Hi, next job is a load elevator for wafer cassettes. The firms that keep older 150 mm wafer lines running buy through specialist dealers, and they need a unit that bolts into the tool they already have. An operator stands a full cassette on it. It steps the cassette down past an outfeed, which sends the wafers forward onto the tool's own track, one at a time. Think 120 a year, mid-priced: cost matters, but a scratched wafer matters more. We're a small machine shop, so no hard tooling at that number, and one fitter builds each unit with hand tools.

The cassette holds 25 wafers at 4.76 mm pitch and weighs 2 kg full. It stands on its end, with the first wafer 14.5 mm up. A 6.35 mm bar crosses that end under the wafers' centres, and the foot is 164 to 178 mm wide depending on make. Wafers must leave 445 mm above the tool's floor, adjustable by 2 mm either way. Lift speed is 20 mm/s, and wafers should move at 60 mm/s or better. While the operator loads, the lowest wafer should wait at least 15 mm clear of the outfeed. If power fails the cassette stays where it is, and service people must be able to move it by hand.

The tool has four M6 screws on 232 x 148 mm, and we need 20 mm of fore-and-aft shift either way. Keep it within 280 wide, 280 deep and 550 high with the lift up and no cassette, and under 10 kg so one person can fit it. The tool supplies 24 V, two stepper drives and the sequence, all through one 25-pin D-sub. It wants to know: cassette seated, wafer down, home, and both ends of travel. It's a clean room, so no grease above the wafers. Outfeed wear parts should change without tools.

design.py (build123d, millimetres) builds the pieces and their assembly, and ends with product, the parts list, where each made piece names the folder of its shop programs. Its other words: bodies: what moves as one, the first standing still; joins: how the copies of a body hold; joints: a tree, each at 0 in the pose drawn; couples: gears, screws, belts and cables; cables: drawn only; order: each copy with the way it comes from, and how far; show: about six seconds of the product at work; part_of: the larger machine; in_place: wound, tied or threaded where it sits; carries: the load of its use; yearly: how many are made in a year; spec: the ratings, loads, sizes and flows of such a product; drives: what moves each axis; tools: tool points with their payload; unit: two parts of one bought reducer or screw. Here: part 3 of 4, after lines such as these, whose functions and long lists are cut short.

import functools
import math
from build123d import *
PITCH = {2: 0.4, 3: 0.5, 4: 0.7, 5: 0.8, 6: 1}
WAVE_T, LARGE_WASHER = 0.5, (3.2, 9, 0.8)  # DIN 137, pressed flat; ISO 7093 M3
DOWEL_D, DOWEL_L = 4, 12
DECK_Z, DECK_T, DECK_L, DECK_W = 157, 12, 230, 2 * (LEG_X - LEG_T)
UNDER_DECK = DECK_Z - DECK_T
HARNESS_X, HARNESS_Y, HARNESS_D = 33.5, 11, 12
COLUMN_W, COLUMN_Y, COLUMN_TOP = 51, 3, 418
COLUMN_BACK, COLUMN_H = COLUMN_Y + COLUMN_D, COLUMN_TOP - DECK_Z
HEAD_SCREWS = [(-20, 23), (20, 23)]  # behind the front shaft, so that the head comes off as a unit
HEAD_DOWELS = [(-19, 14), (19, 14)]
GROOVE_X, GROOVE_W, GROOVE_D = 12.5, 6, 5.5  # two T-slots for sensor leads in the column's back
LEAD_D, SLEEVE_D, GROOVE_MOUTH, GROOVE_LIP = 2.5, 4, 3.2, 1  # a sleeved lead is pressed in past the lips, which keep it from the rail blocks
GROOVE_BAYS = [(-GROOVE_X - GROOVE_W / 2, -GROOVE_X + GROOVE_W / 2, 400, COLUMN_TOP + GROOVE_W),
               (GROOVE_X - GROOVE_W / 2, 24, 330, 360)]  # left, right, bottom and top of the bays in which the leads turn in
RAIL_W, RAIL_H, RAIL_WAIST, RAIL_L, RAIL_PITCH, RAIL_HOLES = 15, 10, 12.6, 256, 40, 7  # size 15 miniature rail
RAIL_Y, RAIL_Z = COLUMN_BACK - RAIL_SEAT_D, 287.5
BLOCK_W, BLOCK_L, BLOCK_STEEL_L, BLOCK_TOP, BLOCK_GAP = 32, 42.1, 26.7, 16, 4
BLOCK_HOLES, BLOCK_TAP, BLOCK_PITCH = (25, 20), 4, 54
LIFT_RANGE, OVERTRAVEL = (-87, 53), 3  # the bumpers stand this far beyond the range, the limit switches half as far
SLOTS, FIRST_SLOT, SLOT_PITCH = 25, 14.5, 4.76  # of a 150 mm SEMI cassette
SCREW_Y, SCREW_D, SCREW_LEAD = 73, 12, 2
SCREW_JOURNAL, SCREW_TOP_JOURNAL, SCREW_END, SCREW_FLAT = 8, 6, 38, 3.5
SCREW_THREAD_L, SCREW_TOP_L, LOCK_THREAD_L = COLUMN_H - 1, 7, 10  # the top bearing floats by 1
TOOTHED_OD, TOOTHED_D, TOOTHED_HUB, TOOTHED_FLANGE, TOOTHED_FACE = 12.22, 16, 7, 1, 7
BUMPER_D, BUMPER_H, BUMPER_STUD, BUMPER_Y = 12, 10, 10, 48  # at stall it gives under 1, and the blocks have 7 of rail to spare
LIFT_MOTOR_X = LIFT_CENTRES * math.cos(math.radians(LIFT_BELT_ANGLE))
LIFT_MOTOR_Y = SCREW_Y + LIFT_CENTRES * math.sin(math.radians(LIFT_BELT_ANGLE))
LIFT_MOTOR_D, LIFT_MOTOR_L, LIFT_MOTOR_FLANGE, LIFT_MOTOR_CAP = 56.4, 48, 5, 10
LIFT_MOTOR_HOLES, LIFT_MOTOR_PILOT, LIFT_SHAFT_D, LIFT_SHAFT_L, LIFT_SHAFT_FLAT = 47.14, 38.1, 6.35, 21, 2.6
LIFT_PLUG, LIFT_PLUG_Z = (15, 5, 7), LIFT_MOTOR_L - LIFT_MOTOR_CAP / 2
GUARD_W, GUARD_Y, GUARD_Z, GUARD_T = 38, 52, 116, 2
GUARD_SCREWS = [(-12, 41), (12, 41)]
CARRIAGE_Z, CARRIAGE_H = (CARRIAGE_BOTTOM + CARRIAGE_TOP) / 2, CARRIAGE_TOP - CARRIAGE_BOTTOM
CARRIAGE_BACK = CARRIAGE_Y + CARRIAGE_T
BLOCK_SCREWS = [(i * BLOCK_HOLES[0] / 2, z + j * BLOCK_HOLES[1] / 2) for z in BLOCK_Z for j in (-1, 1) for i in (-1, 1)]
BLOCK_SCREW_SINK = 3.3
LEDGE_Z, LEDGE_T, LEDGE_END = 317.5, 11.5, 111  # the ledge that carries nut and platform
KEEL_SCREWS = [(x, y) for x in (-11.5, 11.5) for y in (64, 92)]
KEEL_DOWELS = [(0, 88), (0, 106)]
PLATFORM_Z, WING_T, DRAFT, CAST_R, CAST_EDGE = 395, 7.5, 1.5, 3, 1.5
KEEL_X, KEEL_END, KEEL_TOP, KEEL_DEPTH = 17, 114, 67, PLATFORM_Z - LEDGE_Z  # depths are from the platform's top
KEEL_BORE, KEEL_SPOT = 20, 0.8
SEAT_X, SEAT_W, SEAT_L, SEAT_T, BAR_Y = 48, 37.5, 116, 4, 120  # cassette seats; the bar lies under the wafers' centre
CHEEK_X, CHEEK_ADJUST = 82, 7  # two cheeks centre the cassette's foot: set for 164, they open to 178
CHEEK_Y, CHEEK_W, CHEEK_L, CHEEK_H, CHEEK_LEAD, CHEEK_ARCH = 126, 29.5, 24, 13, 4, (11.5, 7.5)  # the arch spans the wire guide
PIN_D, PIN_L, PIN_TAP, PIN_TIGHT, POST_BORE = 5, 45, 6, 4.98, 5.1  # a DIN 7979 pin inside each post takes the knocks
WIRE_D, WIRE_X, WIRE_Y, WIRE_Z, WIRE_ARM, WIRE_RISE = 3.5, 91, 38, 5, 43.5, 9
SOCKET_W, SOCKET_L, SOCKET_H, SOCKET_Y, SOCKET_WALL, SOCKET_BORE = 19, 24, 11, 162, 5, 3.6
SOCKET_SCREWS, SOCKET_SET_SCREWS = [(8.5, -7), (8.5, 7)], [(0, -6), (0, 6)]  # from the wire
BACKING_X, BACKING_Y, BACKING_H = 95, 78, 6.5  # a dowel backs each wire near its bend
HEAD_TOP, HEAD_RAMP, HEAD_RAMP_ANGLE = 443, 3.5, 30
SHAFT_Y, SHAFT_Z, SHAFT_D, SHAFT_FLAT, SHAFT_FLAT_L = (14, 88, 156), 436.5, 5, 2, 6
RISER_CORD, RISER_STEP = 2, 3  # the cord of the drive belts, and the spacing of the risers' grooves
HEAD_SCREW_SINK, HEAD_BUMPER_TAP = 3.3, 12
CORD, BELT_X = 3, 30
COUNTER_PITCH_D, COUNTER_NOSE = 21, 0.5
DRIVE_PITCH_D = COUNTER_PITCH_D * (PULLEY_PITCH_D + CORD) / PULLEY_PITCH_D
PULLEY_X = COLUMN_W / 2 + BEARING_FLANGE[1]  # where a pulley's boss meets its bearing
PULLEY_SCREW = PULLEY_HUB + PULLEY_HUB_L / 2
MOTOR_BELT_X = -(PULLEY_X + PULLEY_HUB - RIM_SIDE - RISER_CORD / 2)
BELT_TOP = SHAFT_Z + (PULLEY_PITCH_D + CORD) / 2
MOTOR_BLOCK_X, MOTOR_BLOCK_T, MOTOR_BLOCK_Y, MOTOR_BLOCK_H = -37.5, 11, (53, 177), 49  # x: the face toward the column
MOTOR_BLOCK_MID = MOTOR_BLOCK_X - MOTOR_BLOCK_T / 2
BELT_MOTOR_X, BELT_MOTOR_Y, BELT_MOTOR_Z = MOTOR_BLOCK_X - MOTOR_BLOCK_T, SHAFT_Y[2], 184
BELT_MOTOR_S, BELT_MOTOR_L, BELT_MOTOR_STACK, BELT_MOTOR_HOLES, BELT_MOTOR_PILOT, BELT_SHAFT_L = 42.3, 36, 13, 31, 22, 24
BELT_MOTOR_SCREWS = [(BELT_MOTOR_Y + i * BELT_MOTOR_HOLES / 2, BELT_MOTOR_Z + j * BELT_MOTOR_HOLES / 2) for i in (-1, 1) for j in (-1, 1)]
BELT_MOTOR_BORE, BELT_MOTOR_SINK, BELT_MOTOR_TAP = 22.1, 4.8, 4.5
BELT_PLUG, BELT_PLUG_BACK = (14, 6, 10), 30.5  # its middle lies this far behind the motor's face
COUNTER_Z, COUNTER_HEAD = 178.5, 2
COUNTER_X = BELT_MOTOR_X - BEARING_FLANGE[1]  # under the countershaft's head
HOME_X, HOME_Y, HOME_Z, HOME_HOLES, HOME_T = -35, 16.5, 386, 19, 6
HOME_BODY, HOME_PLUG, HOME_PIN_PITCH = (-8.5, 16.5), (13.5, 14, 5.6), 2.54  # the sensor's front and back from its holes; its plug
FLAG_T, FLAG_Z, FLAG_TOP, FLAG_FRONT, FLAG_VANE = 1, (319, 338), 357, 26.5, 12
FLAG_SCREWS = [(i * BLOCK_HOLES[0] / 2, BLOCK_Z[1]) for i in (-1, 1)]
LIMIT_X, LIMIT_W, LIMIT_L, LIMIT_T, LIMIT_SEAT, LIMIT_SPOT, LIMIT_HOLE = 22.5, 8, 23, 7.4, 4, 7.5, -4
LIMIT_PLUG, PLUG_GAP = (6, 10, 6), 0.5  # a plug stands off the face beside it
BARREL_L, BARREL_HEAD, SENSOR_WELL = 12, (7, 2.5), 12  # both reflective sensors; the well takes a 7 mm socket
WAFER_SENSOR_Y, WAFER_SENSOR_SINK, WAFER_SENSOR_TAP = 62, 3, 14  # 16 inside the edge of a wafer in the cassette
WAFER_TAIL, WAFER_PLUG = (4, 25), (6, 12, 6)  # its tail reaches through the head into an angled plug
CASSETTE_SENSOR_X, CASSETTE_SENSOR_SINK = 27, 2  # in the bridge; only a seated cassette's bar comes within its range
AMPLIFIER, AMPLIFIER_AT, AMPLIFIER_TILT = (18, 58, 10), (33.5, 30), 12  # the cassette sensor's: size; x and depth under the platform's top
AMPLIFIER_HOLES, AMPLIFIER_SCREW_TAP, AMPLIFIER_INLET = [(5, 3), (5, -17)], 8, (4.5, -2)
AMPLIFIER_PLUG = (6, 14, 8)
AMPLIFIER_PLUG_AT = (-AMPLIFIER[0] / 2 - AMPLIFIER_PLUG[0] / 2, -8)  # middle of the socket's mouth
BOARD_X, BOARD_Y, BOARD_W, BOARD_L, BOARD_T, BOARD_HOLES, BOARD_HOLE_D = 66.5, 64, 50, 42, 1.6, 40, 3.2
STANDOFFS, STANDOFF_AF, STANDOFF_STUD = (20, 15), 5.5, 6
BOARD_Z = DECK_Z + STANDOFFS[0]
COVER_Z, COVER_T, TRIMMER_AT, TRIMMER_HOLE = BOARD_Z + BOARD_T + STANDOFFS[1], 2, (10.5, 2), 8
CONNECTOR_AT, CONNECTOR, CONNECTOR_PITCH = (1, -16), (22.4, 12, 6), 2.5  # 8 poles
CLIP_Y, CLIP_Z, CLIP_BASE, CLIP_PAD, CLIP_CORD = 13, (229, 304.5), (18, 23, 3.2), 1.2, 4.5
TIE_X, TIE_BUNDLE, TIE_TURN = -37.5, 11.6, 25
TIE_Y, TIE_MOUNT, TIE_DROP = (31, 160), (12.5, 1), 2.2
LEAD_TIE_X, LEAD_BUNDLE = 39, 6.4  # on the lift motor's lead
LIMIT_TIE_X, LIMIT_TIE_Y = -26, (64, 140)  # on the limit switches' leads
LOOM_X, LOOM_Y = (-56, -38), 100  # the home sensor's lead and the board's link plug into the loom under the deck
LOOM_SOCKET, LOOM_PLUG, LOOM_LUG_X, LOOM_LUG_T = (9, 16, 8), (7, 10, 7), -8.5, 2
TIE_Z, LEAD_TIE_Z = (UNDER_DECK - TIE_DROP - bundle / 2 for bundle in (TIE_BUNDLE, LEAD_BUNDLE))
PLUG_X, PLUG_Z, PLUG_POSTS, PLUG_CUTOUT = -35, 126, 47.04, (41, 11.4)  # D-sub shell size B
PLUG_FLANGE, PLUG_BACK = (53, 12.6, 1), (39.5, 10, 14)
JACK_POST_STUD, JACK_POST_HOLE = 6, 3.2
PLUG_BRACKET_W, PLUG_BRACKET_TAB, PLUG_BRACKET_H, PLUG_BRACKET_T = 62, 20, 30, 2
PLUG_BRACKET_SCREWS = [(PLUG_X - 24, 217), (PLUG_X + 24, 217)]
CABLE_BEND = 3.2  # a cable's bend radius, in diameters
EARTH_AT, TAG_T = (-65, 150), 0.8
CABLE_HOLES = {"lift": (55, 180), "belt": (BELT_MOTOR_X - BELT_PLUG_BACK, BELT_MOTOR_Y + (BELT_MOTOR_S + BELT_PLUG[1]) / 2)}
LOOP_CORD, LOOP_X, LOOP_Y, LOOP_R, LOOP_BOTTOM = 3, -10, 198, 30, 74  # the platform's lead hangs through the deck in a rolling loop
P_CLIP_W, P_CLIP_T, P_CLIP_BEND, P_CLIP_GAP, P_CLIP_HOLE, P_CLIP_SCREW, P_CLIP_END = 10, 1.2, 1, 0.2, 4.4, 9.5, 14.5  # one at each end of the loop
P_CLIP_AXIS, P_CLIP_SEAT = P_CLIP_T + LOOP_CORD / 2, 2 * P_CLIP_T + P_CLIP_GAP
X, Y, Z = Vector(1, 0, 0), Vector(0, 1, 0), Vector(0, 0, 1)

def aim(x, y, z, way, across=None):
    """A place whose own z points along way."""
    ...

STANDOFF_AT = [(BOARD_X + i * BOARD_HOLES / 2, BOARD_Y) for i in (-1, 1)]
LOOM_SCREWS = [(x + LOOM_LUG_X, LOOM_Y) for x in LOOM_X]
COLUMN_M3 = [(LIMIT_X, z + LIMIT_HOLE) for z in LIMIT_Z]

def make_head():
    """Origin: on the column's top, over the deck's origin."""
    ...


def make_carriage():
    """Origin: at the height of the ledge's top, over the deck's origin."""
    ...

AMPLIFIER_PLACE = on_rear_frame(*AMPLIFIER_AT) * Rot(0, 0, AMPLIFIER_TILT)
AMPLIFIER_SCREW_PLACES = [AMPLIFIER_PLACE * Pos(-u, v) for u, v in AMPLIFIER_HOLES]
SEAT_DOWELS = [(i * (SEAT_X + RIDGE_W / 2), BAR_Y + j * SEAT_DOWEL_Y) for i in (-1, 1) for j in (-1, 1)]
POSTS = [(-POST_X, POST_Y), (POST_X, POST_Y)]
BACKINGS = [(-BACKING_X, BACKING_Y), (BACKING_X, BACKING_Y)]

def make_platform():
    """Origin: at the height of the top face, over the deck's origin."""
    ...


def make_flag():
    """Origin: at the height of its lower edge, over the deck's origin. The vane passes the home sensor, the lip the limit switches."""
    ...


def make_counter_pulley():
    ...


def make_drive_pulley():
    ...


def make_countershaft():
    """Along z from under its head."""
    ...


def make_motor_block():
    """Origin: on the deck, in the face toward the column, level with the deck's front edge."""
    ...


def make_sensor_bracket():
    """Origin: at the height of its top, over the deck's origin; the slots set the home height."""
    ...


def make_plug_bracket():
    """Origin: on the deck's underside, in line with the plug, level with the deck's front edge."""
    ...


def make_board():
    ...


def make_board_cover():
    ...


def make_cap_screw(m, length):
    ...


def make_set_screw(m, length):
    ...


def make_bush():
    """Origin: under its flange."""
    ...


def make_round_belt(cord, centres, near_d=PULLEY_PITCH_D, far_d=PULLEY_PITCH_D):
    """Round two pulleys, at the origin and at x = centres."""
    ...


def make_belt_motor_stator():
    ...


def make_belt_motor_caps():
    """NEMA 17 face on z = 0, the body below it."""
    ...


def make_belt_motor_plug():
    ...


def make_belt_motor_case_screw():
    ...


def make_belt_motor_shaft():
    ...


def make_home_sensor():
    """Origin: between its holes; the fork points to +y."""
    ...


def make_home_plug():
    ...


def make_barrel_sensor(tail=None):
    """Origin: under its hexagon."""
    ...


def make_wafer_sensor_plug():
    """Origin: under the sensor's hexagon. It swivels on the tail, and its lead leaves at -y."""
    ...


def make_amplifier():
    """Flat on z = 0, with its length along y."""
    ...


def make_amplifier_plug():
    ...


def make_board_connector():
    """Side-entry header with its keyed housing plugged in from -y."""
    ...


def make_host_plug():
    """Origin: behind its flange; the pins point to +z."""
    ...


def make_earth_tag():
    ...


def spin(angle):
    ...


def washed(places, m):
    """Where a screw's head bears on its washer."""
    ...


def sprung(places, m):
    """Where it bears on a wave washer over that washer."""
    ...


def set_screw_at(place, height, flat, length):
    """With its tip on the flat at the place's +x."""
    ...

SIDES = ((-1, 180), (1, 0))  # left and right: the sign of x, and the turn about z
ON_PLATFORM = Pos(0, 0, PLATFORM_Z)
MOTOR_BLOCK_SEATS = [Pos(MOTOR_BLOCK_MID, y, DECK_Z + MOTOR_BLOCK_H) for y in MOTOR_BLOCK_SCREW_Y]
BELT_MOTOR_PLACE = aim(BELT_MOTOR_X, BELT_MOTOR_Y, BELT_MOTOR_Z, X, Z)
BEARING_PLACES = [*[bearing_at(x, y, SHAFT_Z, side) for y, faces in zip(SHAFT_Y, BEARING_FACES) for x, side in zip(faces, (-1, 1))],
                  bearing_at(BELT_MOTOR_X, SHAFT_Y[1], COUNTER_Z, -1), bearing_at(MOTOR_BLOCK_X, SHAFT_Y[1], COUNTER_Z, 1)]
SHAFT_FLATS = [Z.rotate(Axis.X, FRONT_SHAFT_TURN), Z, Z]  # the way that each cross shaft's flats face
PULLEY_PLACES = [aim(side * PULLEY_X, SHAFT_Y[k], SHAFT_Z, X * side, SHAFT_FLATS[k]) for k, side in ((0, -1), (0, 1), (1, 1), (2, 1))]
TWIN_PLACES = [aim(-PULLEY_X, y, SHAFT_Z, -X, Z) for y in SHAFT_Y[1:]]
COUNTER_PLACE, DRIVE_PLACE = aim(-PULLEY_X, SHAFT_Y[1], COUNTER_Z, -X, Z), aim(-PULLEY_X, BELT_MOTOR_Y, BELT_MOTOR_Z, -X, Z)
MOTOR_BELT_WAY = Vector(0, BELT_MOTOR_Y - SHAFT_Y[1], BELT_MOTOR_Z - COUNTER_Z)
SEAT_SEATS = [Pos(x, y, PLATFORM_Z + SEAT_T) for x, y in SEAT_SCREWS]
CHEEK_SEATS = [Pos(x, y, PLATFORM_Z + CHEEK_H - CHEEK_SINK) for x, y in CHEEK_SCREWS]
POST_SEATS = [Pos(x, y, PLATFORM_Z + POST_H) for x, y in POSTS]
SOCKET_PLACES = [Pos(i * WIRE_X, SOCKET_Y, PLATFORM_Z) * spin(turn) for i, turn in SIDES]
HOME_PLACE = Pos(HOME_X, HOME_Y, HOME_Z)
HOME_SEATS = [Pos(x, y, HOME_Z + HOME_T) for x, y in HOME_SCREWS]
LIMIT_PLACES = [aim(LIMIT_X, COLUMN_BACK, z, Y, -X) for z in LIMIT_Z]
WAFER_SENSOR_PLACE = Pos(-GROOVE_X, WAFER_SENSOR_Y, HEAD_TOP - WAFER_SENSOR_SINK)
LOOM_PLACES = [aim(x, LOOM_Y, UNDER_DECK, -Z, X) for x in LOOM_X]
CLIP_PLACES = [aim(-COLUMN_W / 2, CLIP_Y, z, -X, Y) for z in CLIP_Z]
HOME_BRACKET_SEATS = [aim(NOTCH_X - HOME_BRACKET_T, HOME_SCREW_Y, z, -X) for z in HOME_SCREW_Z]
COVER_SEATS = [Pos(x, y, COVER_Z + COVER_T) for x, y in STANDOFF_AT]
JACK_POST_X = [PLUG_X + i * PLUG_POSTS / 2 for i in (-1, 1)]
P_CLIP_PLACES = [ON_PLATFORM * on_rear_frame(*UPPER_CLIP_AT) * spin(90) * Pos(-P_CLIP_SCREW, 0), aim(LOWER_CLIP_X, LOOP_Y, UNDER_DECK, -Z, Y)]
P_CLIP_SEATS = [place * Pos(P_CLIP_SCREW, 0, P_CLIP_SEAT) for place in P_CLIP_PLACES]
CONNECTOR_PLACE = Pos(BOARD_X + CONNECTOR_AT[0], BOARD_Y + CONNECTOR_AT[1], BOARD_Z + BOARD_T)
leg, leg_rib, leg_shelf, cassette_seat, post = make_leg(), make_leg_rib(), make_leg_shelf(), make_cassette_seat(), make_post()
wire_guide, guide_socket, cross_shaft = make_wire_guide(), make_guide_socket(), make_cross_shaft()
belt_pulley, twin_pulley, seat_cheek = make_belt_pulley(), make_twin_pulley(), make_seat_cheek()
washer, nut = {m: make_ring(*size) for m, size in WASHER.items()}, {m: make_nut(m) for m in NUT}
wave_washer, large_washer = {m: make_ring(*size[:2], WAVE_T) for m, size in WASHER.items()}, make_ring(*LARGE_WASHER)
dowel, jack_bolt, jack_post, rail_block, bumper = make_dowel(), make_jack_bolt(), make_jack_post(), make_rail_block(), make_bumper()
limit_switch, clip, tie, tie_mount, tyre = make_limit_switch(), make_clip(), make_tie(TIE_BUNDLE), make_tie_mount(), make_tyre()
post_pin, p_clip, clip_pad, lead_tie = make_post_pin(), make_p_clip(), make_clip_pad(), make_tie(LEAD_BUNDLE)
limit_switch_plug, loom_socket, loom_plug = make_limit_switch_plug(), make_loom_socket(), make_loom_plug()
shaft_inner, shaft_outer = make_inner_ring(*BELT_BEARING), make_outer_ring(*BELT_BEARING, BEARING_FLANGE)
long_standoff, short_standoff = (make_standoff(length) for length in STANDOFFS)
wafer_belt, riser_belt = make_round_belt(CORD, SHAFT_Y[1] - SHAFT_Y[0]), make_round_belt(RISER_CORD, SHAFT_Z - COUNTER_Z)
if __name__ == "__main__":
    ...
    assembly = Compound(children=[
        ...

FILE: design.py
        *[aim(x, y, UNDER_DECK - GUARD_T, -Z) * make_cap_screw(4, 10) for x, y in GUARD_SCREWS],  # Guard screw
        Pos(0, 0, LEDGE_Z) * make_carriage(),  # Carriage-1
        *[aim(x, CARRIAGE_BACK - BLOCK_SCREW_SINK, z, Y) * make_cap_screw(3, 8) for x, z in BLOCK_SCREWS],  # Carriage screw
        Pos(0, 0, FLAG_Z[0]) * make_flag(),  # Flag-1
        *[aim(x, CARRIAGE_BACK + FLAG_T, z, Y) * make_cap_screw(3, 8) for x, z in FLAG_SCREWS],  # Flag screw
        ON_PLATFORM * make_platform(),  # Platform-1
        *[Pos(x, y, LEDGE_Z - DOWEL_L / 2) * dowel for x, y in KEEL_DOWELS],  # Keel dowel
        *[Pos(x, y, PLATFORM_Z - KEEL_TOP - KEEL_SPOT) * make_cap_screw(4, 20) for x, y in KEEL_SCREWS],  # Keel screw
        *[Pos(i * SEAT_X, BAR_Y, PLATFORM_Z) * spin(turn) * cassette_seat for i, turn in SIDES],  # Cassette seat
        *[Pos(x, y, PLATFORM_Z - DOWEL_L / 2) * dowel for x, y in SEAT_DOWELS],  # Seat dowel
        *[place * large_washer for place in SEAT_SEATS],  # Seat washer
        *[place * Pos(0, 0, LARGE_WASHER[2]) * make_cap_screw(3, 10) for place in SEAT_SEATS],  # Seat screw
        *[Pos(i * CHEEK_X, CHEEK_Y, PLATFORM_Z) * spin(turn) * seat_cheek for i, turn in SIDES],  # Seat cheek
        *[place * washer[3] for place in CHEEK_SEATS],  # Cheek washer
        *[place * make_cap_screw(3, 12) for place in washed(CHEEK_SEATS, 3)],  # Cheek screw
        *[Pos(x, y, PLATFORM_Z - WING_T) * post_pin for x, y in POSTS],  # Post pin
        *[Pos(x, y, PLATFORM_Z) * post for x, y in POSTS],  # Post
        *[place * washer[3] for place in POST_SEATS],  # Post washer
        *[place * wave_washer[3] for place in washed(POST_SEATS, 3)],  # Post spring washer
        *[place * make_cap_screw(3, 8) for place in sprung(POST_SEATS, 3)],  # Post screw
        *[place * guide_socket for place in SOCKET_PLACES],  # Guide socket
        *[place * Pos(x, y, SOCKET_H) * make_cap_screw(3, 16) for place in SOCKET_PLACES for x, y in SOCKET_SCREWS],  # Socket screw
        *[place * Pos(x, y, WIRE_Z + WIRE_D / 2 + 4) * make_set_screw(3, 4) for place in SOCKET_PLACES for x, y in SOCKET_SET_SCREWS],  # Guide set screw
        *[Pos(x, y, PLATFORM_Z + BACKING_H - DOWEL_L) * dowel for x, y in BACKINGS],  # Guide dowel
        *[Pos(i * WIRE_X, WIRE_Y, PLATFORM_Z + WIRE_Z) * Rot(0, 180 - turn + i * WIRE_RISE, 0) * wire_guide for i, turn in SIDES],  # Wire guide
        Pos(CASSETTE_SENSOR_X, BAR_Y, PLATFORM_Z - CASSETTE_SENSOR_SINK) * make_barrel_sensor(),  # Cassette sensor-1
        ON_PLATFORM * AMPLIFIER_PLACE * make_amplifier(),  # Amplifier-1
        ON_PLATFORM * AMPLIFIER_PLACE * make_amplifier_plug(),  # Amplifier plug-1
        *[ON_PLATFORM * place * Pos(0, 0, AMPLIFIER[2]) * make_cap_screw(3, 16) for place in AMPLIFIER_SCREW_PLACES],  # Amplifier screw
        Pos(0, 0, COLUMN_TOP) * make_head(),  # Head-1
        *[Pos(x, y, COLUMN_TOP - DOWEL_L / 2) * dowel for x, y in HEAD_DOWELS],  # Head dowel
        *[Pos(x, y, HEAD_TOP - HEAD_SCREW_SINK) * make_cap_screw(3, 30) for x, y in HEAD_SCREWS],  # Head screw
        *[place * shaft_outer for place in BEARING_PLACES],  # Shaft bearing outer ring
        *[place * shaft_inner for place in BEARING_PLACES],  # Shaft bearing inner ring
        *[aim(0, y, SHAFT_Z, X, flats) * cross_shaft for y, flats in zip(SHAFT_Y, SHAFT_FLATS)],  # Cross shaft
        aim(COUNTER_X, SHAFT_Y[1], COUNTER_Z, X, Z) * make_countershaft(),  # Countershaft-1
        *[place * belt_pulley for place in PULLEY_PLACES],  # Belt pulley
        *[place * twin_pulley for place in TWIN_PLACES],  # Twin pulley
        COUNTER_PLACE * make_counter_pulley(),  # Counter pulley-1
        DRIVE_PLACE * make_drive_pulley(),  # Drive pulley-1
        *[set_screw_at(place, PULLEY_SCREW, SHAFT_FLAT, 3) * make_set_screw(2, 3) for place in [*PULLEY_PLACES, *TWIN_PLACES, COUNTER_PLACE, DRIVE_PLACE]],  # Pulley set screw
        *[aim(i * BELT_X, SHAFT_Y[0], SHAFT_Z, X, Y) * wafer_belt for i in (-1, 1)],  # Wafer belt
        *[aim(i * BELT_X, SHAFT_Y[2], SHAFT_Z, X) * tyre for i in (-1, 1)],  # Tyre
        *[aim(k * RISER_STEP - PULLEY_X, SHAFT_Y[1], COUNTER_Z, X, Z) * riser_belt for k in (0, 1)],  # Riser belt
        aim(-PULLEY_X, BELT_MOTOR_Y, BELT_MOTOR_Z, X, Z) * make_round_belt(RISER_CORD, SHAFT_Z - BELT_MOTOR_Z),  # Rear riser belt-1
        aim(MOTOR_BELT_X, SHAFT_Y[1], COUNTER_Z, X, MOTOR_BELT_WAY) * make_round_belt(RISER_CORD, MOTOR_BELT_WAY.length, COUNTER_PITCH_D, DRIVE_PITCH_D),  # Motor belt-1
        Pos(MOTOR_BLOCK_X, 0, DECK_Z) * make_motor_block(),  # Motor block-1
        *[place * washer[4] for place in MOTOR_BLOCK_SEATS],  # Motor block washer
        *[place * wave_washer[4] for place in washed(MOTOR_BLOCK_SEATS, 4)],  # Motor block spring washer
        *[place * make_cap_screw(4, 60) for place in sprung(MOTOR_BLOCK_SEATS, 4)],  # Motor block screw
        BELT_MOTOR_PLACE * make_belt_motor_caps(),  # Belt motor caps-1

        BELT_MOTOR_PLACE * make_belt_motor_stator(),  # Belt motor stator-1
        BELT_MOTOR_PLACE * make_belt_motor_shaft(),  # Belt motor shaft-1
        BELT_MOTOR_PLACE * make_belt_motor_plug(),  # Belt motor plug-1
        BELT_MOTOR_PLACE * make_belt_motor_case_screw(),  # Belt motor case screw-1
        *[aim(MOTOR_BLOCK_X - BELT_MOTOR_SINK, y, z, X) * make_cap_screw(3, 10) for y, z in BELT_MOTOR_SCREWS],  # Belt motor screw
        Pos(0, 0, HOME_Z) * make_sensor_bracket(),  # Sensor bracket-1
        *[place * washer[5] for place in HOME_BRACKET_SEATS],  # Sensor bracket washer
        *[place * make_cap_screw(5, 12) for place in washed(HOME_BRACKET_SEATS, 5)],  # Sensor bracket screw
        HOME_PLACE * make_home_sensor(),  # Home sensor-1
        HOME_PLACE * make_home_plug(),  # Home sensor plug-1
        *[place * washer[3] for place in HOME_SEATS],  # Home sensor washer
        *[place * make_cap_screw(3, 10) for place in washed(HOME_SEATS, 3)],  # Home sensor screw
        *[place * limit_switch for place in LIMIT_PLACES],  # Limit switch
        *[place * limit_switch_plug for place in LIMIT_PLACES],  # Limit switch plug
        *[aim(x, COLUMN_BACK + LIMIT_SEAT, z, Y) * make_cap_screw(3, 10) for x, z in COLUMN_M3],  # Limit switch screw
        WAFER_SENSOR_PLACE * make_barrel_sensor(WAFER_TAIL),  # Wafer sensor-1
        WAFER_SENSOR_PLACE * make_wafer_sensor_plug(),  # Wafer sensor plug-1
        *[Pos(x, y, DECK_Z) * long_standoff for x, y in STANDOFF_AT],  # Board standoff
        Pos(BOARD_X, BOARD_Y, BOARD_Z) * make_board(),  # Board-1
        CONNECTOR_PLACE * make_board_connector(),  # Board connector-1
        *[Pos(x, y, BOARD_Z + BOARD_T) * short_standoff for x, y in STANDOFF_AT],  # Cover standoff
        Pos(BOARD_X, BOARD_Y, COVER_Z) * make_board_cover(),  # Board cover-1
        *[place * washer[3] for place in COVER_SEATS],  # Cover washer
        *[place * make_cap_screw(3, 8) for place in washed(COVER_SEATS, 3)],  # Cover screw
        Pos(PLUG_X, 0, UNDER_DECK) * make_plug_bracket(),  # Plug bracket-1
        *[aim(x, y, UNDER_DECK - PLUG_BRACKET_T, -Z) * make_cap_screw(4, 10) for x, y in PLUG_BRACKET_SCREWS],  # Plug bracket screw
        aim(PLUG_X, DECK_L, PLUG_Z, Y, -X) * make_host_plug(),  # Host plug-1
        *[aim(x, DECK_L + PLUG_FLANGE[2], PLUG_Z, Y) * jack_post for x in JACK_POST_X],  # Jack post
        *[aim(x, DECK_L - PLUG_BRACKET_T, PLUG_Z, -Y, X) * nut[3] for x in JACK_POST_X],  # Jack post nut
        *[place * loom_socket for place in LOOM_PLACES],  # Loom socket
        *[place * loom_plug for place in LOOM_PLACES],  # Loom plug
        *[aim(x, y, UNDER_DECK - LOOM_LUG_T, -Z) * make_cap_screw(3, 8) for x, y in LOOM_SCREWS],  # Loom socket screw
        Pos(LOOP_X, LOOP_Y, DECK_Z) * make_bush(),  # Cable bush-1
        *[place * p_clip for place in P_CLIP_PLACES],  # Loop clip
        *[place * washer[4] for place in P_CLIP_SEATS],  # Loop clip washer
        *[place * make_cap_screw(4, 10) for place in washed(P_CLIP_SEATS, 4)],  # Loop clip screw
        aim(*EARTH_AT, UNDER_DECK, -Z, Y) * make_earth_tag(),  # Earth tag-1
        aim(*EARTH_AT, UNDER_DECK - TAG_T, -Z) * make_cap_screw(4, 10),  # Earth screw-1
        *[place * clip for place in CLIP_PLACES],  # Cable clip
        *[place * clip_pad for place in CLIP_PLACES],  # Cable clip pad
        *[aim(TIE_X, y, UNDER_DECK, -Z, X) * tie_mount for y in TIE_Y],  # Tie mount
        *[aim(TIE_X, y, TIE_Z, -Y, X) * spin(-TIE_TURN) * tie for y in TIE_Y],  # Cable tie
        aim(LEAD_TIE_X, CABLE_HOLES["lift"][1], UNDER_DECK, -Z, Y) * tie_mount,  # Tie mount-3
        aim(LEAD_TIE_X, CABLE_HOLES["lift"][1], LEAD_TIE_Z, X, Y) * lead_tie,  # Lead tie-1
        aim(LIMIT_TIE_X, LIMIT_TIE_Y[0], UNDER_DECK, -Z, X) * tie_mount,  # Tie mount-4
        aim(LIMIT_TIE_X, LIMIT_TIE_Y[0], LEAD_TIE_Z, -Y, X) * lead_tie,  # Lead tie-2
        aim(LIMIT_TIE_X, LIMIT_TIE_Y[1], UNDER_DECK, -Z, X) * tie_mount,  # Tie mount-5
        aim(LIMIT_TIE_X, LIMIT_TIE_Y[1], LEAD_TIE_Z, -Y, X) * lead_tie,  # Lead tie-3
    ])


# ================================================================ product
def copies(name, *numbers):
    return [f"{name}-{n}" for n in numbers]


def every(**counts):
    """All copies of some pieces; an underscore stands for a space."""
    return [copy for name, count in counts.items() for copy in copies(name.replace("_", " "), *range(1, count + 1))]


def made(material, finish, *names):
    return {name: {"folder": name.lower().replace(" ", "_"), "material": material, "finish": finish} for name in names}


def standard(size, finish, *names):
    return {name: {"bought": size, "finish": finish} for name in names}


def unit(sold_as, material, finish, grams, *threads, **more):
    return {"bought": sold_as, "material": material, "finish": finish, "grams": grams, **({"threads": list(threads)} if threads else {}), **more}


def thread(male, d, start, end, pitch=None):
    return {"male": male, "d": d, "pitch": pitch or PITCH[d], "from": list(start), "to": list(end)}


def put(names, way, travel):
    return {"put": [names] if isinstance(names, str) else names, "from": list(way), "travel": travel}


def stretched(*names):
    return {"put": list(names), "in_place": "wound"}


def rings(kind, *numbers):
    return copies(f"{kind} bearing outer ring", *numbers) + copies(f"{kind} bearing inner ring", *numbers)


def toothed_pulley_unit(bore, grams):
    taps = [thread(False, 3, way * bore / 2 + Z * TOOTHED_HUB / 2, way * TOOTHED_D / 2 + Z * TOOTHED_HUB / 2) for way in (X, Y)]
    return unit(f"timing pulley GT2, 20 teeth, 6 mm belt, bore {bore}", "aluminium 6061", "aluminium", grams, *taps)


def round_belt_unit(cord, length):
    return unit(f"round drive belt {cord} mm, 85 Shore A, endless, {length} long", "polyurethane rubber", ORANGE, round(0.00095 * cord ** 2 * length, 1))


def hinge(name, body, at, axis):
    return {"name": name, "type": "hinge", "on": "frame", "moves": body, "at": list(at), "axis": list(axis)}


def route(d, *corners, body="frame"):
    """Points and directions along straight runs that are joined by bends."""
    corners = [Vector(corner) for corner in corners]
    ways = [(b - a).normalized() for a, b in zip(corners, corners[1:])]
    points = [(corners[0], ways[0])]
    for corner, into, out in zip(corners[1:], ways, ways[1:]):
        reach = CABLE_BEND * d * math.tan(math.radians(into.get_angle(out)) / 2)
        points += [(corner - into * reach, into), (corner + out * reach, out)]
    return [[body, [round(v, 2) for v in point], [round(v, 3) for v in way]] for point, way in [*points, (corners[-1], ways[-1])]]


def cable(d, finish, *corners, body="frame"):
    return {"d": d, "finish": finish, "through": route(d, *corners, body=body)}


def to_plug(x, z=0):
    """The last run of a cable, into the back of the host plug."""
    return [(PLUG_X + x, y, PLUG_Z + z) for y in (DECK_L - PLUG_BACK[2] - 22, DECK_L - PLUG_BACK[2])]


def board_cores(sleeve, way, *poles):
    """From some poles of the board's connector, each with its colour, into a sleeve that leaves along way."""
    mouths = [CONNECTOR_MOUTH + X * (pole - 4.5) * CONNECTOR_PITCH for pole, _ in poles]
    return [cable(1.2, colour, mouth, mouth - Y * 4, sleeve - way * 2, sleeve + way) for mouth, (_, colour) in zip(mouths, poles)]


ANODISED, BLACK_STEEL, ORANGE = "black anodised", "blackened steel", "#d2461a plastic"
RAIL_UNIT = "profile rail and carriage miniature 15, standard, 256 long, two carriages, 4.61 kN"
SCREW_UNIT = f"lead screw Tr12 x 2, {SCREW_END + SCREW_THREAD_L + SCREW_TOP_L} long, ends machined, with flanged anti-backlash nut"
LIFT_MOTOR = "round hybrid stepper motor NEMA 23, 56 x 48, double D shaft 6.35, 0.55 N m, 2 A, keyed plug"
BELT_MOTOR = "hybrid stepper motor NEMA 17, 42 x 36, D shaft 5, 0.26 N m, 1.3 A, keyed plug"
SHAFT_BEARING = "flanged ball bearing F685ZZ, 5 x 11 x 5"
HOME_SENSOR = "slot photo sensor 5 mm with amplifier and keyed plug, 24 V 35 mA, NPN"
AMPLIFIER_UNIT = "photo sensor amplifier with keyed plug, 24 V 30 mA, NPN"
LIMIT_SWITCH = "flat inductive proximity switch 8 x 23 with keyed plug, shielded, 24 V 15 mA, NPN normally closed, range 2.5 mm"
WAFER_SENSOR = "reflective infrared sensor head M5, 7 across flats, with swivelling keyed plug, LED and phototransistor, range 6 mm"
LOOM_CONNECTOR = "wire-to-wire connector with mounting lug, 3 poles, keyed, latching, 3 A"
CABLE_CLIP = "self-adhesive latching cable clip 18 x 23"
CLIP_X, HOME_FRONT = -COLUMN_W / 2 - CLIP_BASE[2] - CLIP_CORD / 2 - 0.1, HOME_Y + HOME_BODY[0] - HOME_PLUG[1]
SLEEVE_TOP, SENSOR_RUN = Vector(-33, -13, 379), COLUMN_BACK - 2.5
LIMIT_MOUTHS = [(place * Pos(0, -LIMIT_L / 2 - LIMIT_PLUG[1], PLUG_GAP + LIMIT_PLUG[2] / 2)).position for place in LIMIT_PLACES]
WAFER_MOUTH = Vector(-GROOVE_X, WAFER_SENSOR_Y + WAFER_PLUG[0] / 2 - WAFER_PLUG[1], COLUMN_TOP - PLUG_GAP - WAFER_PLUG[2] / 2)
LOOM_Z, LOOM_FRONT, LOOM_BACK = UNDER_DECK - LOOM_SOCKET[2] / 2, LOOM_Y - LOOM_SOCKET[1] / 2 - LOOM_PLUG[1], LOOM_Y + LOOM_SOCKET[1] / 2
WAFER_SLEEVE, WAFER_DROP = Vector(58, 32, 178), Vector(HARNESS_X, 13.5, 165)  # where the board's two sleeves begin, and turn down
LINK_SLEEVE, LINK_DROP = Vector(70, 31, 177), Vector(HARNESS_X + 0.5, 8, 163)
LOOP_TOP, LOOP_END = ((place * Pos(0, 0, P_CLIP_AXIS)).position for place in P_CLIP_PLACES)
LOOP_MOUTH, LOOP_MIDDLE = LOOP_TOP + X * (P_CLIP_W / 2 + 2), LOOP_BOTTOM + LOOP_R
AMPLIFIER_MOUTH = (ON_PLATFORM * AMPLIFIER_PLACE * Pos(*AMPLIFIER_INLET)).position
CONNECTOR_MOUTH = CONNECTOR_PLACE.position + Vector(0, -CONNECTOR[1] / 2, CONNECTOR[2] / 2 - 0.5)
FIRST_WAFER, WAFER_OUT = BELT_TOP - PLATFORM_Z - SEAT_T - FIRST_SLOT, 3 * 360  # the lift at which it lies on the belts, and the turn that carries it off


def on_amplifier_plug(below, z):
    return (ON_PLATFORM * AMPLIFIER_PLACE * Pos(AMPLIFIER_PLUG_AT[0], AMPLIFIER_PLUG_AT[1] - AMPLIFIER_PLUG[1] - below, z)).position


product = {
    "name": "Wafer cassette load elevator",
    "yearly": 120,
    "part_of": "wafer processing machine",
    "pieces": {
        **made("aluminium 6061-T6", ANODISED, "Base", "Deck", "Column", "Rear column", "Head", "Carriage", "Motor block", "Guide socket", "Seat cheek", "Knob"),
        **made("aluminium 6061-T6", ANODISED, "Belt pulley", "Twin pulley", "Counter pulley", "Drive pulley"),
        **made("aluminium 5052-H32", ANODISED, "Belt guard", "Plug bracket", "Board cover"),
        **made("aluminium A356", "black paint", "Platform"),
        **made("mild steel S235", "black paint", "Leg", "Leg rib", "Leg shelf"),
        **made("mild steel S235", BLACK_STEEL, "Sensor bracket"),
        **made("steel DC01", BLACK_STEEL, "Flag"),
        **made("stainless steel 304", "stainless steel", "Retainer"),
        **made("stainless spring steel 301", "stainless steel", "Wire guide"),
        **made("stainless steel 303", "stainless steel", "Spacer", "Cross shaft", "Countershaft"),
        **made("acetal (POM)", "white plastic", "Post"),
        **made("acetal (POM)", "black plastic", "Cassette seat"),
        **made("FR4", "green plastic", "Board"),
        **standard("ISO4762 M3x8", BLACK_STEEL, "Retainer screw", "Carriage screw", "Flag screw", "Cover screw", "Post screw", "Loom socket screw"),
        **standard("ISO4762 M3x10", BLACK_STEEL, "Seat screw", "Belt motor screw", "Limit switch screw", "Home sensor screw"),
        **standard("ISO4762 M3x12", BLACK_STEEL, "Rail screw", "Flange screw", "Cheek screw"),
        **standard("ISO4762 M3x16", BLACK_STEEL, "Socket screw", "Amplifier screw"),
        **standard("ISO4762 M3x30", BLACK_STEEL, "Head screw"),
        **standard("ISO4762 M4x10", BLACK_STEEL, "Guard screw", "Plug bracket screw", "Earth screw", "Loop clip screw"),
        **standard("ISO4762 M4x16", BLACK_STEEL, "Column screw", "Lift motor screw"),
        **standard("ISO4762 M4x20", BLACK_STEEL, "Keel screw"),
        **standard("ISO4762 M4x60", BLACK_STEEL, "Motor block screw"),
        **standard("ISO4762 M5x10", BLACK_STEEL, "Foot screw"),
        **standard("ISO4762 M5x12", BLACK_STEEL, "Sensor bracket screw"),
        **standard("ISO4762 M6x16", BLACK_STEEL, "Side screw"),
        **standard("ISO4017 M5x40", BLACK_STEEL, "Jack bolt"),
        **standard("ISO4026 M2x3", BLACK_STEEL, "Pulley set screw"),
        **standard("ISO4026 M3x4", BLACK_STEEL, "Hub set screw", "Guide set screw"),
        **standard("ISO4026 M3x8", BLACK_STEEL, "Knob set screw"),
        **standard("ISO4032 M3", BLACK_STEEL, "Jack post nut"),
        **standard("ISO4032 M4", BLACK_STEEL, "Lift motor nut"),
        **standard("ISO4032 M5", BLACK_STEEL, "Jack nut"),
        **standard("ISO4035 M8x1", BLACK_STEEL, "Lock nut"),
        **standard("ISO7089 M3", BLACK_STEEL, "Cover washer", "Post washer", "Cheek washer", "Home sensor washer"),
        **standard("ISO7089 M4", BLACK_STEEL, "Lift motor washer", "Motor block washer", "Loop clip washer"),
        **standard("ISO7089 M5", BLACK_STEEL, "Foot washer", "Sensor bracket washer"),
        **standard("ISO7089 M6", BLACK_STEEL, "Side washer"),
        **standard("DIN137 M3", BLACK_STEEL, "Post spring washer"),
        **standard("DIN137 M4", BLACK_STEEL, "Motor block spring washer"),
        **standard("DIN137 M5", BLACK_STEEL, "Foot spring washer"),
        **standard("DIN137 M6", BLACK_STEEL, "Side spring washer"),
        **standard("ISO2338 4x12", "steel", "Column dowel", "Head dowel", "Keel dowel", "Guide dowel", "Seat dowel"),
        **standard("BEARING 688", "steel", "Thrust bearing outer ring", "Thrust bearing inner ring"),
        **standard("BEARING 686", "steel", "Top bearing outer ring", "Top bearing inner ring"),
        "Seat washer": unit("large washer ISO7093 M3, 9 x 0.8", "steel", BLACK_STEEL, 0.35),
        "Post pin": unit("hardened pull-out dowel pin 5 m6 x 45, tapped M3, DIN 7979", "hardened steel", "ground steel", 6.5, thread(False, 3, (0, 0, PIN_L), (0, 0, PIN_L - PIN_TAP))),
        "Tyre": unit("O-ring 10 x 3, stretched onto the pulley's 11 mm groove", "polyurethane rubber", ORANGE, 0.4),
        "Shaft bearing outer ring": unit(SHAFT_BEARING, "bearing steel", "steel", 1.5),
        "Shaft bearing inner ring": unit(SHAFT_BEARING, "bearing steel", "steel", 0.7),
        "Rail": unit(RAIL_UNIT, "bearing steel", "ground steel", 272),
        "Rail block": unit(RAIL_UNIT, "bearing steel", "ground steel", 59, *[
            thread(False, 3, (i * BLOCK_HOLES[1] / 2, j * BLOCK_HOLES[0] / 2, BLOCK_TOP), (i * BLOCK_HOLES[1] / 2, j * BLOCK_HOLES[0] / 2, BLOCK_TOP - BLOCK_TAP))
            for i in (-1, 1) for j in (-1, 1)]),
        "Lead screw": unit(SCREW_UNIT, "stainless steel 303", "stainless steel", 211, thread(True, SCREW_JOURNAL, (0, 0, LOCK_THREAD_L - SCREW_END), (0, 0, -SCREW_END), 1)),
        "Lead nut": unit(SCREW_UNIT, "acetal", "black plastic", 10),
        "Screw pulley": toothed_pulley_unit(SCREW_JOURNAL, 4.7),
        "Motor pulley": toothed_pulley_unit(LIFT_SHAFT_D, 5.5),
        "Toothed belt": unit("timing belt round-tooth 2 mm, 6 wide, endless, 200 long, 100 teeth", "rubber", "black rubber", 1.5, flexible=True),
        # Stretched 10 %, they need no tensioner and come off without a tool. The 2 mm cord wants a groove floor of 10, and has 12 or more.
        "Wafer belt": round_belt_unit(CORD, 175),
        "Riser belt": round_belt_unit(RISER_CORD, 510),
        "Rear riser belt": round_belt_unit(RISER_CORD, 500),
        "Motor belt": round_belt_unit(RISER_CORD, 190),
        "Lift motor cap": unit(LIFT_MOTOR, "die-cast aluminium", "aluminium", 55),
        "Lift motor stator": unit(LIFT_MOTOR, "laminated steel", "#55564f paint", 475),
        "Lift motor shaft": unit(LIFT_MOTOR, "stainless steel 303", "ground steel", 20),
        "Lift motor plug": unit(LIFT_MOTOR, "PA66", "white plastic", 1),
        "Belt motor caps": unit(BELT_MOTOR, "die-cast aluminium", "#8a8a88 paint", 75, *[
            thread(False, 3, (i * BELT_MOTOR_HOLES / 2, j * BELT_MOTOR_HOLES / 2, 0), (i * BELT_MOTOR_HOLES / 2, j * BELT_MOTOR_HOLES / 2, -BELT_MOTOR_TAP))
            for i in (-1, 1) for j in (-1, 1)]),
        "Belt motor stator": unit(BELT_MOTOR, "laminated steel", "black paint", 137),
        "Belt motor shaft": unit(BELT_MOTOR, "stainless steel 303", "ground steel", 8),
        "Belt motor plug": unit(BELT_MOTOR, "PA66", "white plastic", 1),
        "Belt motor case screw": unit(BELT_MOTOR, "steel", "nickel", 0.12),
        "Bumper": unit("urethane stop buffer 12 x 10, 90 Shore A, with one stud M4 x 10, 400 N/mm", "polyurethane rubber", "black rubber", 2.5, thread(True, 4, (0, 0, 0), (0, 0, -BUMPER_STUD))),
        "Home sensor": unit(HOME_SENSOR, "PBT", "black plastic", 3),
        "Home sensor plug": unit(HOME_SENSOR, "PA66", "#e6e2c8 plastic", 1),
        "Amplifier": unit(AMPLIFIER_UNIT, "PBT", "black plastic", 12),
        "Amplifier plug": unit(AMPLIFIER_UNIT, "PA66", "white plastic", 1),
        "Limit switch": unit(LIMIT_SWITCH, "PBT", "black plastic", 4),
        "Limit switch plug": unit(LIMIT_SWITCH, "PA66", "black plastic", 0.5),
        "Wafer sensor": unit(WAFER_SENSOR, "stainless steel 303", "stainless steel", 3, thread(True, 5, (0, 0, 0), (0, 0, -BARREL_L))),
        "Wafer sensor plug": unit(WAFER_SENSOR, "PA66", "black plastic", 0.5),
        "Cassette sensor": unit("reflective infrared sensor head M5, 7 across flats, LED and phototransistor, range 6 mm", "stainless steel 303", "stainless steel", 2.5,
                                thread(True, 5, (0, 0, 0), (0, 0, -BARREL_L))),
        "Loom socket": unit(LOOM_CONNECTOR, "PA66", "black plastic", 1.5),
        "Loom plug": unit(LOOM_CONNECTOR, "PA66", "black plastic", 0.6),
        **{name: unit(f"male-female hexagon standoff M3 x {length} + 6, 5.5 across flats, nickel-plated brass", "brass", "nickel", round(0.22 * length, 1),
                      thread(True, 3, (0, 0, 0), (0, 0, -STANDOFF_STUD)), thread(False, 3, (0, 0, length), (0, 0, length - STANDOFF_STUD)))
           for name, length in zip(("Board standoff", "Cover standoff"), STANDOFFS)},
        "Board connector": unit("wire-to-board connector, 8 poles, 2.5 pitch, side entry, keyed, 3 A", "PA66", "#e07814 plastic", 2),
        "Host plug": unit("D-sub plug, 25 pins, crimp contacts, 5 A", "steel", "nickel", 12),
        "Jack post": unit("D-sub jack post 4-40 with stud M3 x 6", "brass", "nickel", 1, thread(True, 3, (0, 0, 0), (0, 0, -JACK_POST_STUD))),
        "Earth tag": unit("crimp ring terminal M4, bare, 0.5-1.5 mm2", "copper, tinned", "tin", 0.6),
        "Cable clip": unit(CABLE_CLIP, "PA66", "#c9c9b6 plastic", 1.6),
        "Cable clip pad": unit(CABLE_CLIP, "acrylic foam", "black rubber", 0.3),
        **dict.fromkeys(("Cable tie", "Lead tie"), unit("cable tie 2.5 x 100, nylon, 80 N", "pa66", "black plastic", 0.3, flexible=True)),
        "Loop clip": unit("nylon P-clip 3 mm, 10 wide, M4, black", "pa6", "black plastic", 0.5, flexible=True),
        "Cable bush": unit("flanged plain bush 12 x 14 x 12, flange 20, plastic", "filled pa6 with solid lubricant", "dark grey plastic", 0.94),
        "Tie mount": unit("self-adhesive cable tie mount 12.5 x 12.5", "PA66", "black plastic", 0.3),
        "Service label": unit("self-adhesive polyester label 80 x 27", "PET", "#c8c8c0 plastic", 0.5),
        "Deck label": unit("self-adhesive polyester label 27 x 9", "PET", "#c8c8c0 plastic", 0.07),
        "Column label": unit("self-adhesive polyester label 27 x 6.5", "PET", "#c8c8c0 plastic", 0.05),
    },
    "bodies": {
        "frame": ["Base-1"],
        "platform": every(Platform=1, Carriage=1, Rail_block=2, Carriage_screw=8, Flag=1, Flag_screw=2, Lead_nut=1, Flange_screw=3, Keel_dowel=2, Keel_screw=4,
                          Cassette_seat=2, Seat_dowel=4, Seat_washer=4, Seat_screw=4, Seat_cheek=2, Cheek_washer=4, Cheek_screw=4,
                          Post_pin=2, Post=2, Post_washer=2, Post_spring_washer=2, Post_screw=2, Guide_socket=2, Socket_screw=4, Guide_set_screw=4, Wire_guide=2,
                          Guide_dowel=2, Cassette_sensor=1, Amplifier=1, Amplifier_plug=1, Amplifier_screw=2, Loop_clip=1, Loop_clip_washer=1, Loop_clip_screw=1),
        "lead screw": every(Lead_screw=1, Thrust_bearing_inner_ring=2, Top_bearing_inner_ring=1, Spacer=1, Screw_pulley=1, Hub_set_screw=2, Lock_nut=2),
        "lift rotor": ["Lift motor shaft-1", "Motor pulley-1", *copies("Hub set screw", 3, 4), "Knob-1", "Knob set screw-1"],
        "front shaft": ["Cross shaft-1", *copies("Shaft bearing inner ring", 1, 2), *copies("Belt pulley", 1, 2), *copies("Pulley set screw", 1, 2)],
        "middle shaft": ["Cross shaft-2", *copies("Shaft bearing inner ring", 3, 4), "Belt pulley-3", "Twin pulley-1", *copies("Pulley set screw", 3, 5)],
        "rear shaft": ["Cross shaft-3", *copies("Shaft bearing inner ring", 5, 6), "Belt pulley-4", "Twin pulley-2", *copies("Pulley set screw", 4, 6), *every(Tyre=2)],
        "countershaft": ["Countershaft-1", *copies("Shaft bearing inner ring", 7, 8), "Counter pulley-1", "Pulley set screw-7"],
        "belt rotor": ["Belt motor shaft-1", "Drive pulley-1", "Pulley set screw-8"],
    },
    # The two lock nuts are jammed together. Set screws, and the screws of motors, carriage and platform, go in with thread-locking
    # compound, which is not listed as a join
    "joins": [
        *[[f"Leg rib-{k}", f"{other}-{(k + 1) // 2}", "weld"] for k in range(1, 5) for other in ("Leg", "Leg shelf")],
        *[[f"Leg shelf-{k}", f"Leg-{k}", "weld"] for k in (1, 2)],
        *[[copy, seat, "press"] for seat, pressed in {
            "Deck-1": every(Column_dowel=4, Cable_bush=1),
            "Column-1": every(Head_dowel=2),
            "Carriage-1": every(Keel_dowel=2),
            "Platform-1": every(Post_pin=2, Guide_dowel=2, Seat_dowel=4),
            "Head-1": every(Top_bearing_outer_ring=1, Shaft_bearing_outer_ring=4),
            "Rear column-1": copies("Shaft bearing outer ring", 5, 6),
            "Motor block-1": copies("Shaft bearing outer ring", 7, 8)}.items() for copy in pressed],
        ["Board connector-1", "Board-1", "solder"],
        ["Service label-1", "Base-1", "glue"],
        *[[copy, "Deck-1", "glue"] for copy in every(Deck_label=1, Tie_mount=5)],
        *[[*pair, "tie"] for pair in zip(every(Cable_tie=2, Lead_tie=3), every(Tie_mount=5))],
        *[[copy, "Column-1", "glue"] for copy in every(Column_label=1, Cable_clip_pad=2)],
    ],
    "joints": [
        {"name": "lift", "type": "slide", "on": "frame", "moves": "platform", "at": [0, RAIL_Y + RAIL_H / 2, CARRIAGE_Z], "axis": list(Z), "range": list(LIFT_RANGE)},
        hinge("screw", "lead screw", (0, SCREW_Y, DECK_Z), Z),
        hinge("lift rotor", "lift rotor", (LIFT_MOTOR_X, LIFT_MOTOR_Y, DECK_Z), Z),
        hinge("belts", "middle shaft", (0, SHAFT_Y[1], SHAFT_Z), X),
        hinge("idler", "front shaft", (0, SHAFT_Y[0], SHAFT_Z), X),
        hinge("rollers", "rear shaft", (0, SHAFT_Y[2], SHAFT_Z), X),
        hinge("countershaft", "countershaft", (MOTOR_BLOCK_MID, SHAFT_Y[1], COUNTER_Z), X),
        hinge("belt rotor", "belt rotor", (BELT_MOTOR_X, BELT_MOTOR_Y, BELT_MOTOR_Z), X),
    ],
    "couples": [
        {"follows": "screw", "drive": "lift", "ratio": -360 / SCREW_LEAD, "between": ["Lead screw-1", "Lead nut-1"], "unit": True},
        {"follows": "lift rotor", "drive": "screw", "between": ["Motor pulley-1", "Screw pulley-1"], "belt": "Toothed belt-1"},
        {"follows": "idler", "drive": "belts", "between": ["Belt pulley-2", "Belt pulley-3"], "belt": "Wafer belt-2"},
        {"follows": "countershaft", "drive": "belts", "between": ["Counter pulley-1", "Twin pulley-1"], "belt": "Riser belt-1"},
        {"follows": "belt rotor", "drive": "countershaft", "between": ["Drive pulley-1", "Counter pulley-1"], "belt": "Motor belt-1"},
        {"follows": "rollers", "drive": "belt rotor", "between": ["Twin pulley-2", "Drive pulley-1"], "belt": "Rear riser belt-1"},
    ],
    # Lift: 0.17 N m, the toothed belt's steady torque, on a greased 2 mm lead at 30 % gives 160 N; at 1 A the motor stalls
    # at 0.27 N m, or 250 N. The 3.3 degree thread holds without current.
    # Belts: a 2 mm cord carries 5 N and slips at 10 N. The motor belt pulls 4.8 N on its 10.5 mm radius, each riser 3.6 N on 7 mm.
    # The two cords on the belt motor's shaft bend it with 0.38 N m, of the 0.56 N m that it may bear.
    # Belts, screw and platform run open: the host's interlocked panels keep hands away while the drives have power.
    "drives": [
        {"joint": "lift", "by": ["Lift motor stator-1", "Lift motor shaft-1"], "rated": 160, "peak": 250, "speed": 20},
        {"joint": "belts", "by": ["Belt motor stator-1", "Belt motor shaft-1"], "rated": 0.05, "peak": 0.07, "speed": 600},
    ],
    "tools": [{"on": "Platform-1", "at": [0, BAR_Y, PLATFORM_Z + SEAT_T], "payload_kg": 2}],
    "carries": [{"on": every(Cassette_seat=2), "newtons": 20}],
    # Supply, all from the host through the 25-pin plug, whose contacts bear 5 A; the host's stop button cuts both stepper drives.
    #   Lift drive, 24 V chopper, set to 1 A a phase: pins 1 to 4, four cores of 0.5 mm2 to the lift motor's plug.
    #   Belt drive, 24 V chopper, 1.3 A a phase: pins 5 to 8, four cores of 0.34 mm2 to the belt motor's plug.
    #   Sensor rail, 24 V, 0.2 A: pins 9 to 13 and 14 to 18 (0 V); inputs on pins 19 to 23.
    #   Earth: pin 25, to a tag whose screw bites in a thread of the deck that is masked from the anodising.
    #   Home sensor, both limit switches and the cassette sensor's amplifier: three cores each, from the sensor rail and to its input.
    #   Board: fused at 0.1 A, it makes 5 V for the wafer sensor (four cores) and returns "wafer present" on the link cable.
    # The loom is made and tested on the bench: each of its plugs passes its hole in the deck, and the home lead and the board's link plug into it.
    "cables": [
        # home sensor: three cores and a link that sets dark-on, into a sleeve that runs down through both clips
        *[cable(1.3, colour, (HOME_X + pin * HOME_PIN_PITCH, HOME_FRONT, HOME_Z + 4), (HOME_X + pin * HOME_PIN_PITCH, SLEEVE_TOP.Y + dy, HOME_Z + 4),
                SLEEVE_TOP + Vector(dx, dy, 1), SLEEVE_TOP + Vector(dx, dy, -3))
          for pin, colour, dx, dy in ((-1.5, "blue plastic", -0.7, -0.7), (-0.5, "black plastic", -0.7, 0.7), (0.5, "#b89a4a plastic", 0.7, -0.7), (1.5, "#b89a4a plastic", 0.7, 0.7))],
        cable(CLIP_CORD, "black rubber", SLEEVE_TOP, (CLIP_X, SLEEVE_TOP.Y, 366), (CLIP_X + 1, -8, 345), (CLIP_X, CLIP_Y, CLIP_Z[1] + 16), (CLIP_X, CLIP_Y, CLIP_Z[0] - 20),
              (-30.5, 9, 175), (-35, 7.5, TIE_Z + 1.7), (TIE_X, 26, TIE_Z + 1.7), (TIE_X, TIE_Y[0] + 10, TIE_Z + 1.7), (LOOM_X[0], LOOM_FRONT - 10, LOOM_Z), (LOOM_X[0], LOOM_FRONT, LOOM_Z)),
        cable(CLIP_CORD, "black rubber", (LOOM_X[0], LOOM_BACK, LOOM_Z), (LOOM_X[0], LOOM_BACK + 10, LOOM_Z), (TIE_X, TIE_Y[1] - 10, TIE_Z + 1.7), (TIE_X, TIE_Y[1] + 10, TIE_Z + 1.7), *to_plug(-1, 2.4)),
        # link from the board to the host
        *board_cores(LINK_SLEEVE, (LINK_DROP - LINK_SLEEVE).normalized(), (5, "black plastic"), (7, "black plastic"), (8, "#d02820 plastic")),
        cable(4.5, "black plastic", LINK_SLEEVE, LINK_DROP, (HARNESS_X - 1, 8, 135), (5, 8, 132.5), (TIE_X, 10, TIE_Z - 3),
              (TIE_X, TIE_Y[0] + 20, TIE_Z - 3), (LOOM_X[1], LOOM_FRONT - 8, LOOM_Z), (LOOM_X[1], LOOM_FRONT, LOOM_Z)),
        cable(4.5, "black plastic", (LOOM_X[1], LOOM_BACK, LOOM_Z), (LOOM_X[1], LOOM_BACK + 8, LOOM_Z), (TIE_X, TIE_Y[1] - 20, TIE_Z - 3), (TIE_X, TIE_Y[1] + 10, TIE_Z - 3), *to_plug(-1, -2.4)),
        # wafer sensor: sleeved, down the column's left T-slot and on to the board
        cable(LEAD_D, "black plastic", WAFER_MOUTH, (-GROOVE_X, SENSOR_RUN, WAFER_MOUTH.Z), (-GROOVE_X, SENSOR_RUN, GROOVE_BAYS[0][2])),
        cable(SLEEVE_D, "black plastic", (-GROOVE_X, SENSOR_RUN, GROOVE_BAYS[0][2] + 3), (-GROOVE_X, SENSOR_RUN, 136), (WAFER_DROP.X, WAFER_DROP.Y, 136), WAFER_DROP, WAFER_SLEEVE),
        *board_cores(WAFER_SLEEVE, (WAFER_DROP - WAFER_SLEEVE).normalized(), (1, "white plastic"), (2, "black plastic"), (3, "black plastic"), (4, "black plastic")),
        # limit switches: the upper is sleeved in the column's right T-slot; both cross to the left, away from the toothed belt, and pass two ties
        cable(SLEEVE_D, "black plastic", (GROOVE_X, SENSOR_RUN, GROOVE_BAYS[1][2] + 3), (GROOVE_X, SENSOR_RUN, DECK_Z - 5)),
        cable(LEAD_D, "black plastic", LIMIT_MOUTHS[1], LIMIT_MOUTHS[1] - Z * 6, (19, SENSOR_RUN, 348), (GROOVE_X, SENSOR_RUN, 337), (GROOVE_X, SENSOR_RUN, LEAD_TIE_Z - 0.6),
              (LIMIT_TIE_X - 1.3, 29.5, LEAD_TIE_Z - 0.6), (LIMIT_TIE_X - 1.3, LIMIT_TIE_Y[1] + 10, LEAD_TIE_Z - 0.6), *to_plug(6, -2)),
        cable(LEAD_D, "black plastic", LIMIT_MOUTHS[0], (LIMIT_X, LIMIT_MOUTHS[0].Y, LEAD_TIE_Z - 0.6),
              (LIMIT_TIE_X + 1.3, 32, LEAD_TIE_Z - 0.6), (LIMIT_TIE_X + 1.3, LIMIT_TIE_Y[1] + 20, LEAD_TIE_Z - 0.6), *to_plug(6, 2)),
        # cassette sensor: its lead to the amplifier, and three cores from there into a sleeve that is clipped at both ends of its loop
        cable(LEAD_D, "black plastic", (CASSETTE_SENSOR_X, BAR_Y, PLATFORM_Z - CASSETTE_SENSOR_SINK - BARREL_L), (CASSETTE_SENSOR_X, BAR_Y, AMPLIFIER_MOUTH.Z), AMPLIFIER_MOUTH, body="platform"),
        *[cable(1.2, colour, on_amplifier_plug(0, z), on_amplifier_plug(sag, z), (28.5 - 2 * dz, LOOP_TOP.Y + z - 2, 331 - sag / 2), LOOP_MOUTH + Vector(5 - 2 * dz, dy, dz),
                LOOP_MOUTH + Vector(-0.5, dy, dz), body="platform")
          for colour, z, sag, dy, dz in (("#d0a020 plastic", 5, 5.5, 0, 0.75), ("#8c1c28 plastic", 3, 11, -0.65, -0.4), ("black plastic", 7, 5.5, 0.65, -0.4))],
        {"d": LOOP_CORD, "finish": "black plastic", "through": [
            *route(LOOP_CORD, LOOP_MOUTH, (LOOP_X, LOOP_TOP.Y, LOOP_TOP.Z), (LOOP_X, LOOP_Y, LOOP_MIDDLE - LIFT_RANGE[0] + OVERTRAVEL), body="platform"),
            ["frame", [LOOP_X, LOOP_Y, LOOP_MIDDLE], list(-Z)], ["frame", [LOOP_X + LOOP_R, LOOP_Y, LOOP_BOTTOM], list(X)],
            *route(LOOP_CORD, (LOOP_X + 2 * LOOP_R, LOOP_Y, LOOP_MIDDLE), (LOOP_X + 2 * LOOP_R, LOOP_Y, LOOP_END.Z), LOOP_END - X * 12, (LOOP_X + 14, 188, 132),
                   (PLUG_X + 17, 188, PLUG_Z - 3), to_plug(17, -3)[1])]},

        # motors and earth
        cable(4.5, "black plastic", (CABLE_HOLES["lift"][0], LIFT_MOTOR_Y + LIFT_MOTOR_D / 2 + LIFT_PLUG[1], DECK_Z + LIFT_PLUG_Z), (*CABLE_HOLES["lift"], DECK_Z + LIFT_PLUG_Z),
              (CABLE_HOLES["lift"][0] + 2, CABLE_HOLES["lift"][1], LEAD_TIE_Z - 0.8), (20, CABLE_HOLES["lift"][1], LEAD_TIE_Z - 0.8), (-10, 180, 134), *to_plug(12, 2)),
        cable(4, "black plastic", (*CABLE_HOLES["belt"], BELT_MOTOR_Z - BELT_PLUG[0] / 2), (*CABLE_HOLES["belt"], PLUG_Z + 2), *to_plug(-15, 2)),
        cable(2.4, "green plastic", (EARTH_AT[0], EARTH_AT[1] + 16, UNDER_DECK - 2), (EARTH_AT[0], EARTH_AT[1] + 24, UNDER_DECK - 2), *to_plug(-8, 2)),
    ],
    "order": [
        put("Deck-1", Z, 10),
        put(every(Column_dowel=4, Cable_bush=1), Z, 15),
        put(rings("Thrust", 1), Z, 20),
        put(rings("Thrust", 2), Z, 20),
        put("Retainer-1", Z, 10),
        put(every(Retainer_screw=4, Bumper=1), Z, 20),
        {"group": "column", "steps": [
            put("Column-1", Z, 10),
            put(every(Head_dowel=2), Z, 15),
            put(every(Rail=1, Limit_switch=2, Limit_switch_plug=2), Y, 20),
            put(every(Rail_screw=RAIL_HOLES, Limit_switch_screw=2), Y, 25),
            put("Rail block-1", Z, 170),
            put("Rail block-2", Z, 115),
            put(every(Cable_clip=2, Cable_clip_pad=2), -X, 10),
            put("Column label-1", -Y, 10)]},
        put("@column", Z, 20),
        put(every(Column_screw=4), -Z, 30),
        {"group": "carriage", "steps": [
            put("Carriage-1", Z, 10),
            put("Flag-1", Y, 80),
            put(every(Flag_screw=2), Y, 70),
            put(every(Keel_dowel=2), Z, 15),
            put(["Lead screw-1", "Lead nut-1"], -Z, 130),
            put(every(Flange_screw=3), -Z, 20)]},
        put("@carriage", Z, 310),
        # The carriage is screwed to the blocks on their rail, against its shoulder; the nut's screws stay slack until the head holds the screw.
        put(every(Carriage_screw=8), Y, 80),
        put("Spacer-1", -Z, 30),
        put("Screw pulley-1", -Z, 30),
        put("Lock nut-1", -Z, 15),
        put("Lock nut-2", -Z, 15),
        put("Hub set screw-1", X, 15),
        put("Hub set screw-2", Y, 15),
        {"group": "lift motor", "steps": [
            put(every(Lift_motor_cap=1, Lift_motor_stator=1, Lift_motor_shaft=1, Lift_motor_plug=1), Z, 10),
            put("Motor pulley-1", -Z, 25),
            put("Knob-1", Z, 15),
            put(["Hub set screw-3", "Knob set screw-1"], X, 20),
            put("Hub set screw-4", -Y, 20)]},
        put("@lift motor", Z, 30),
        stretched("Toothed belt-1"),
        put(every(Lift_motor_nut=4), -Z, 20),
        put(every(Lift_motor_washer=4), Z, 55),
        put(every(Lift_motor_screw=4), Z, 70),
        put("Belt guard-1", -Z, 35),
        put(every(Guard_screw=2), -Z, 35),
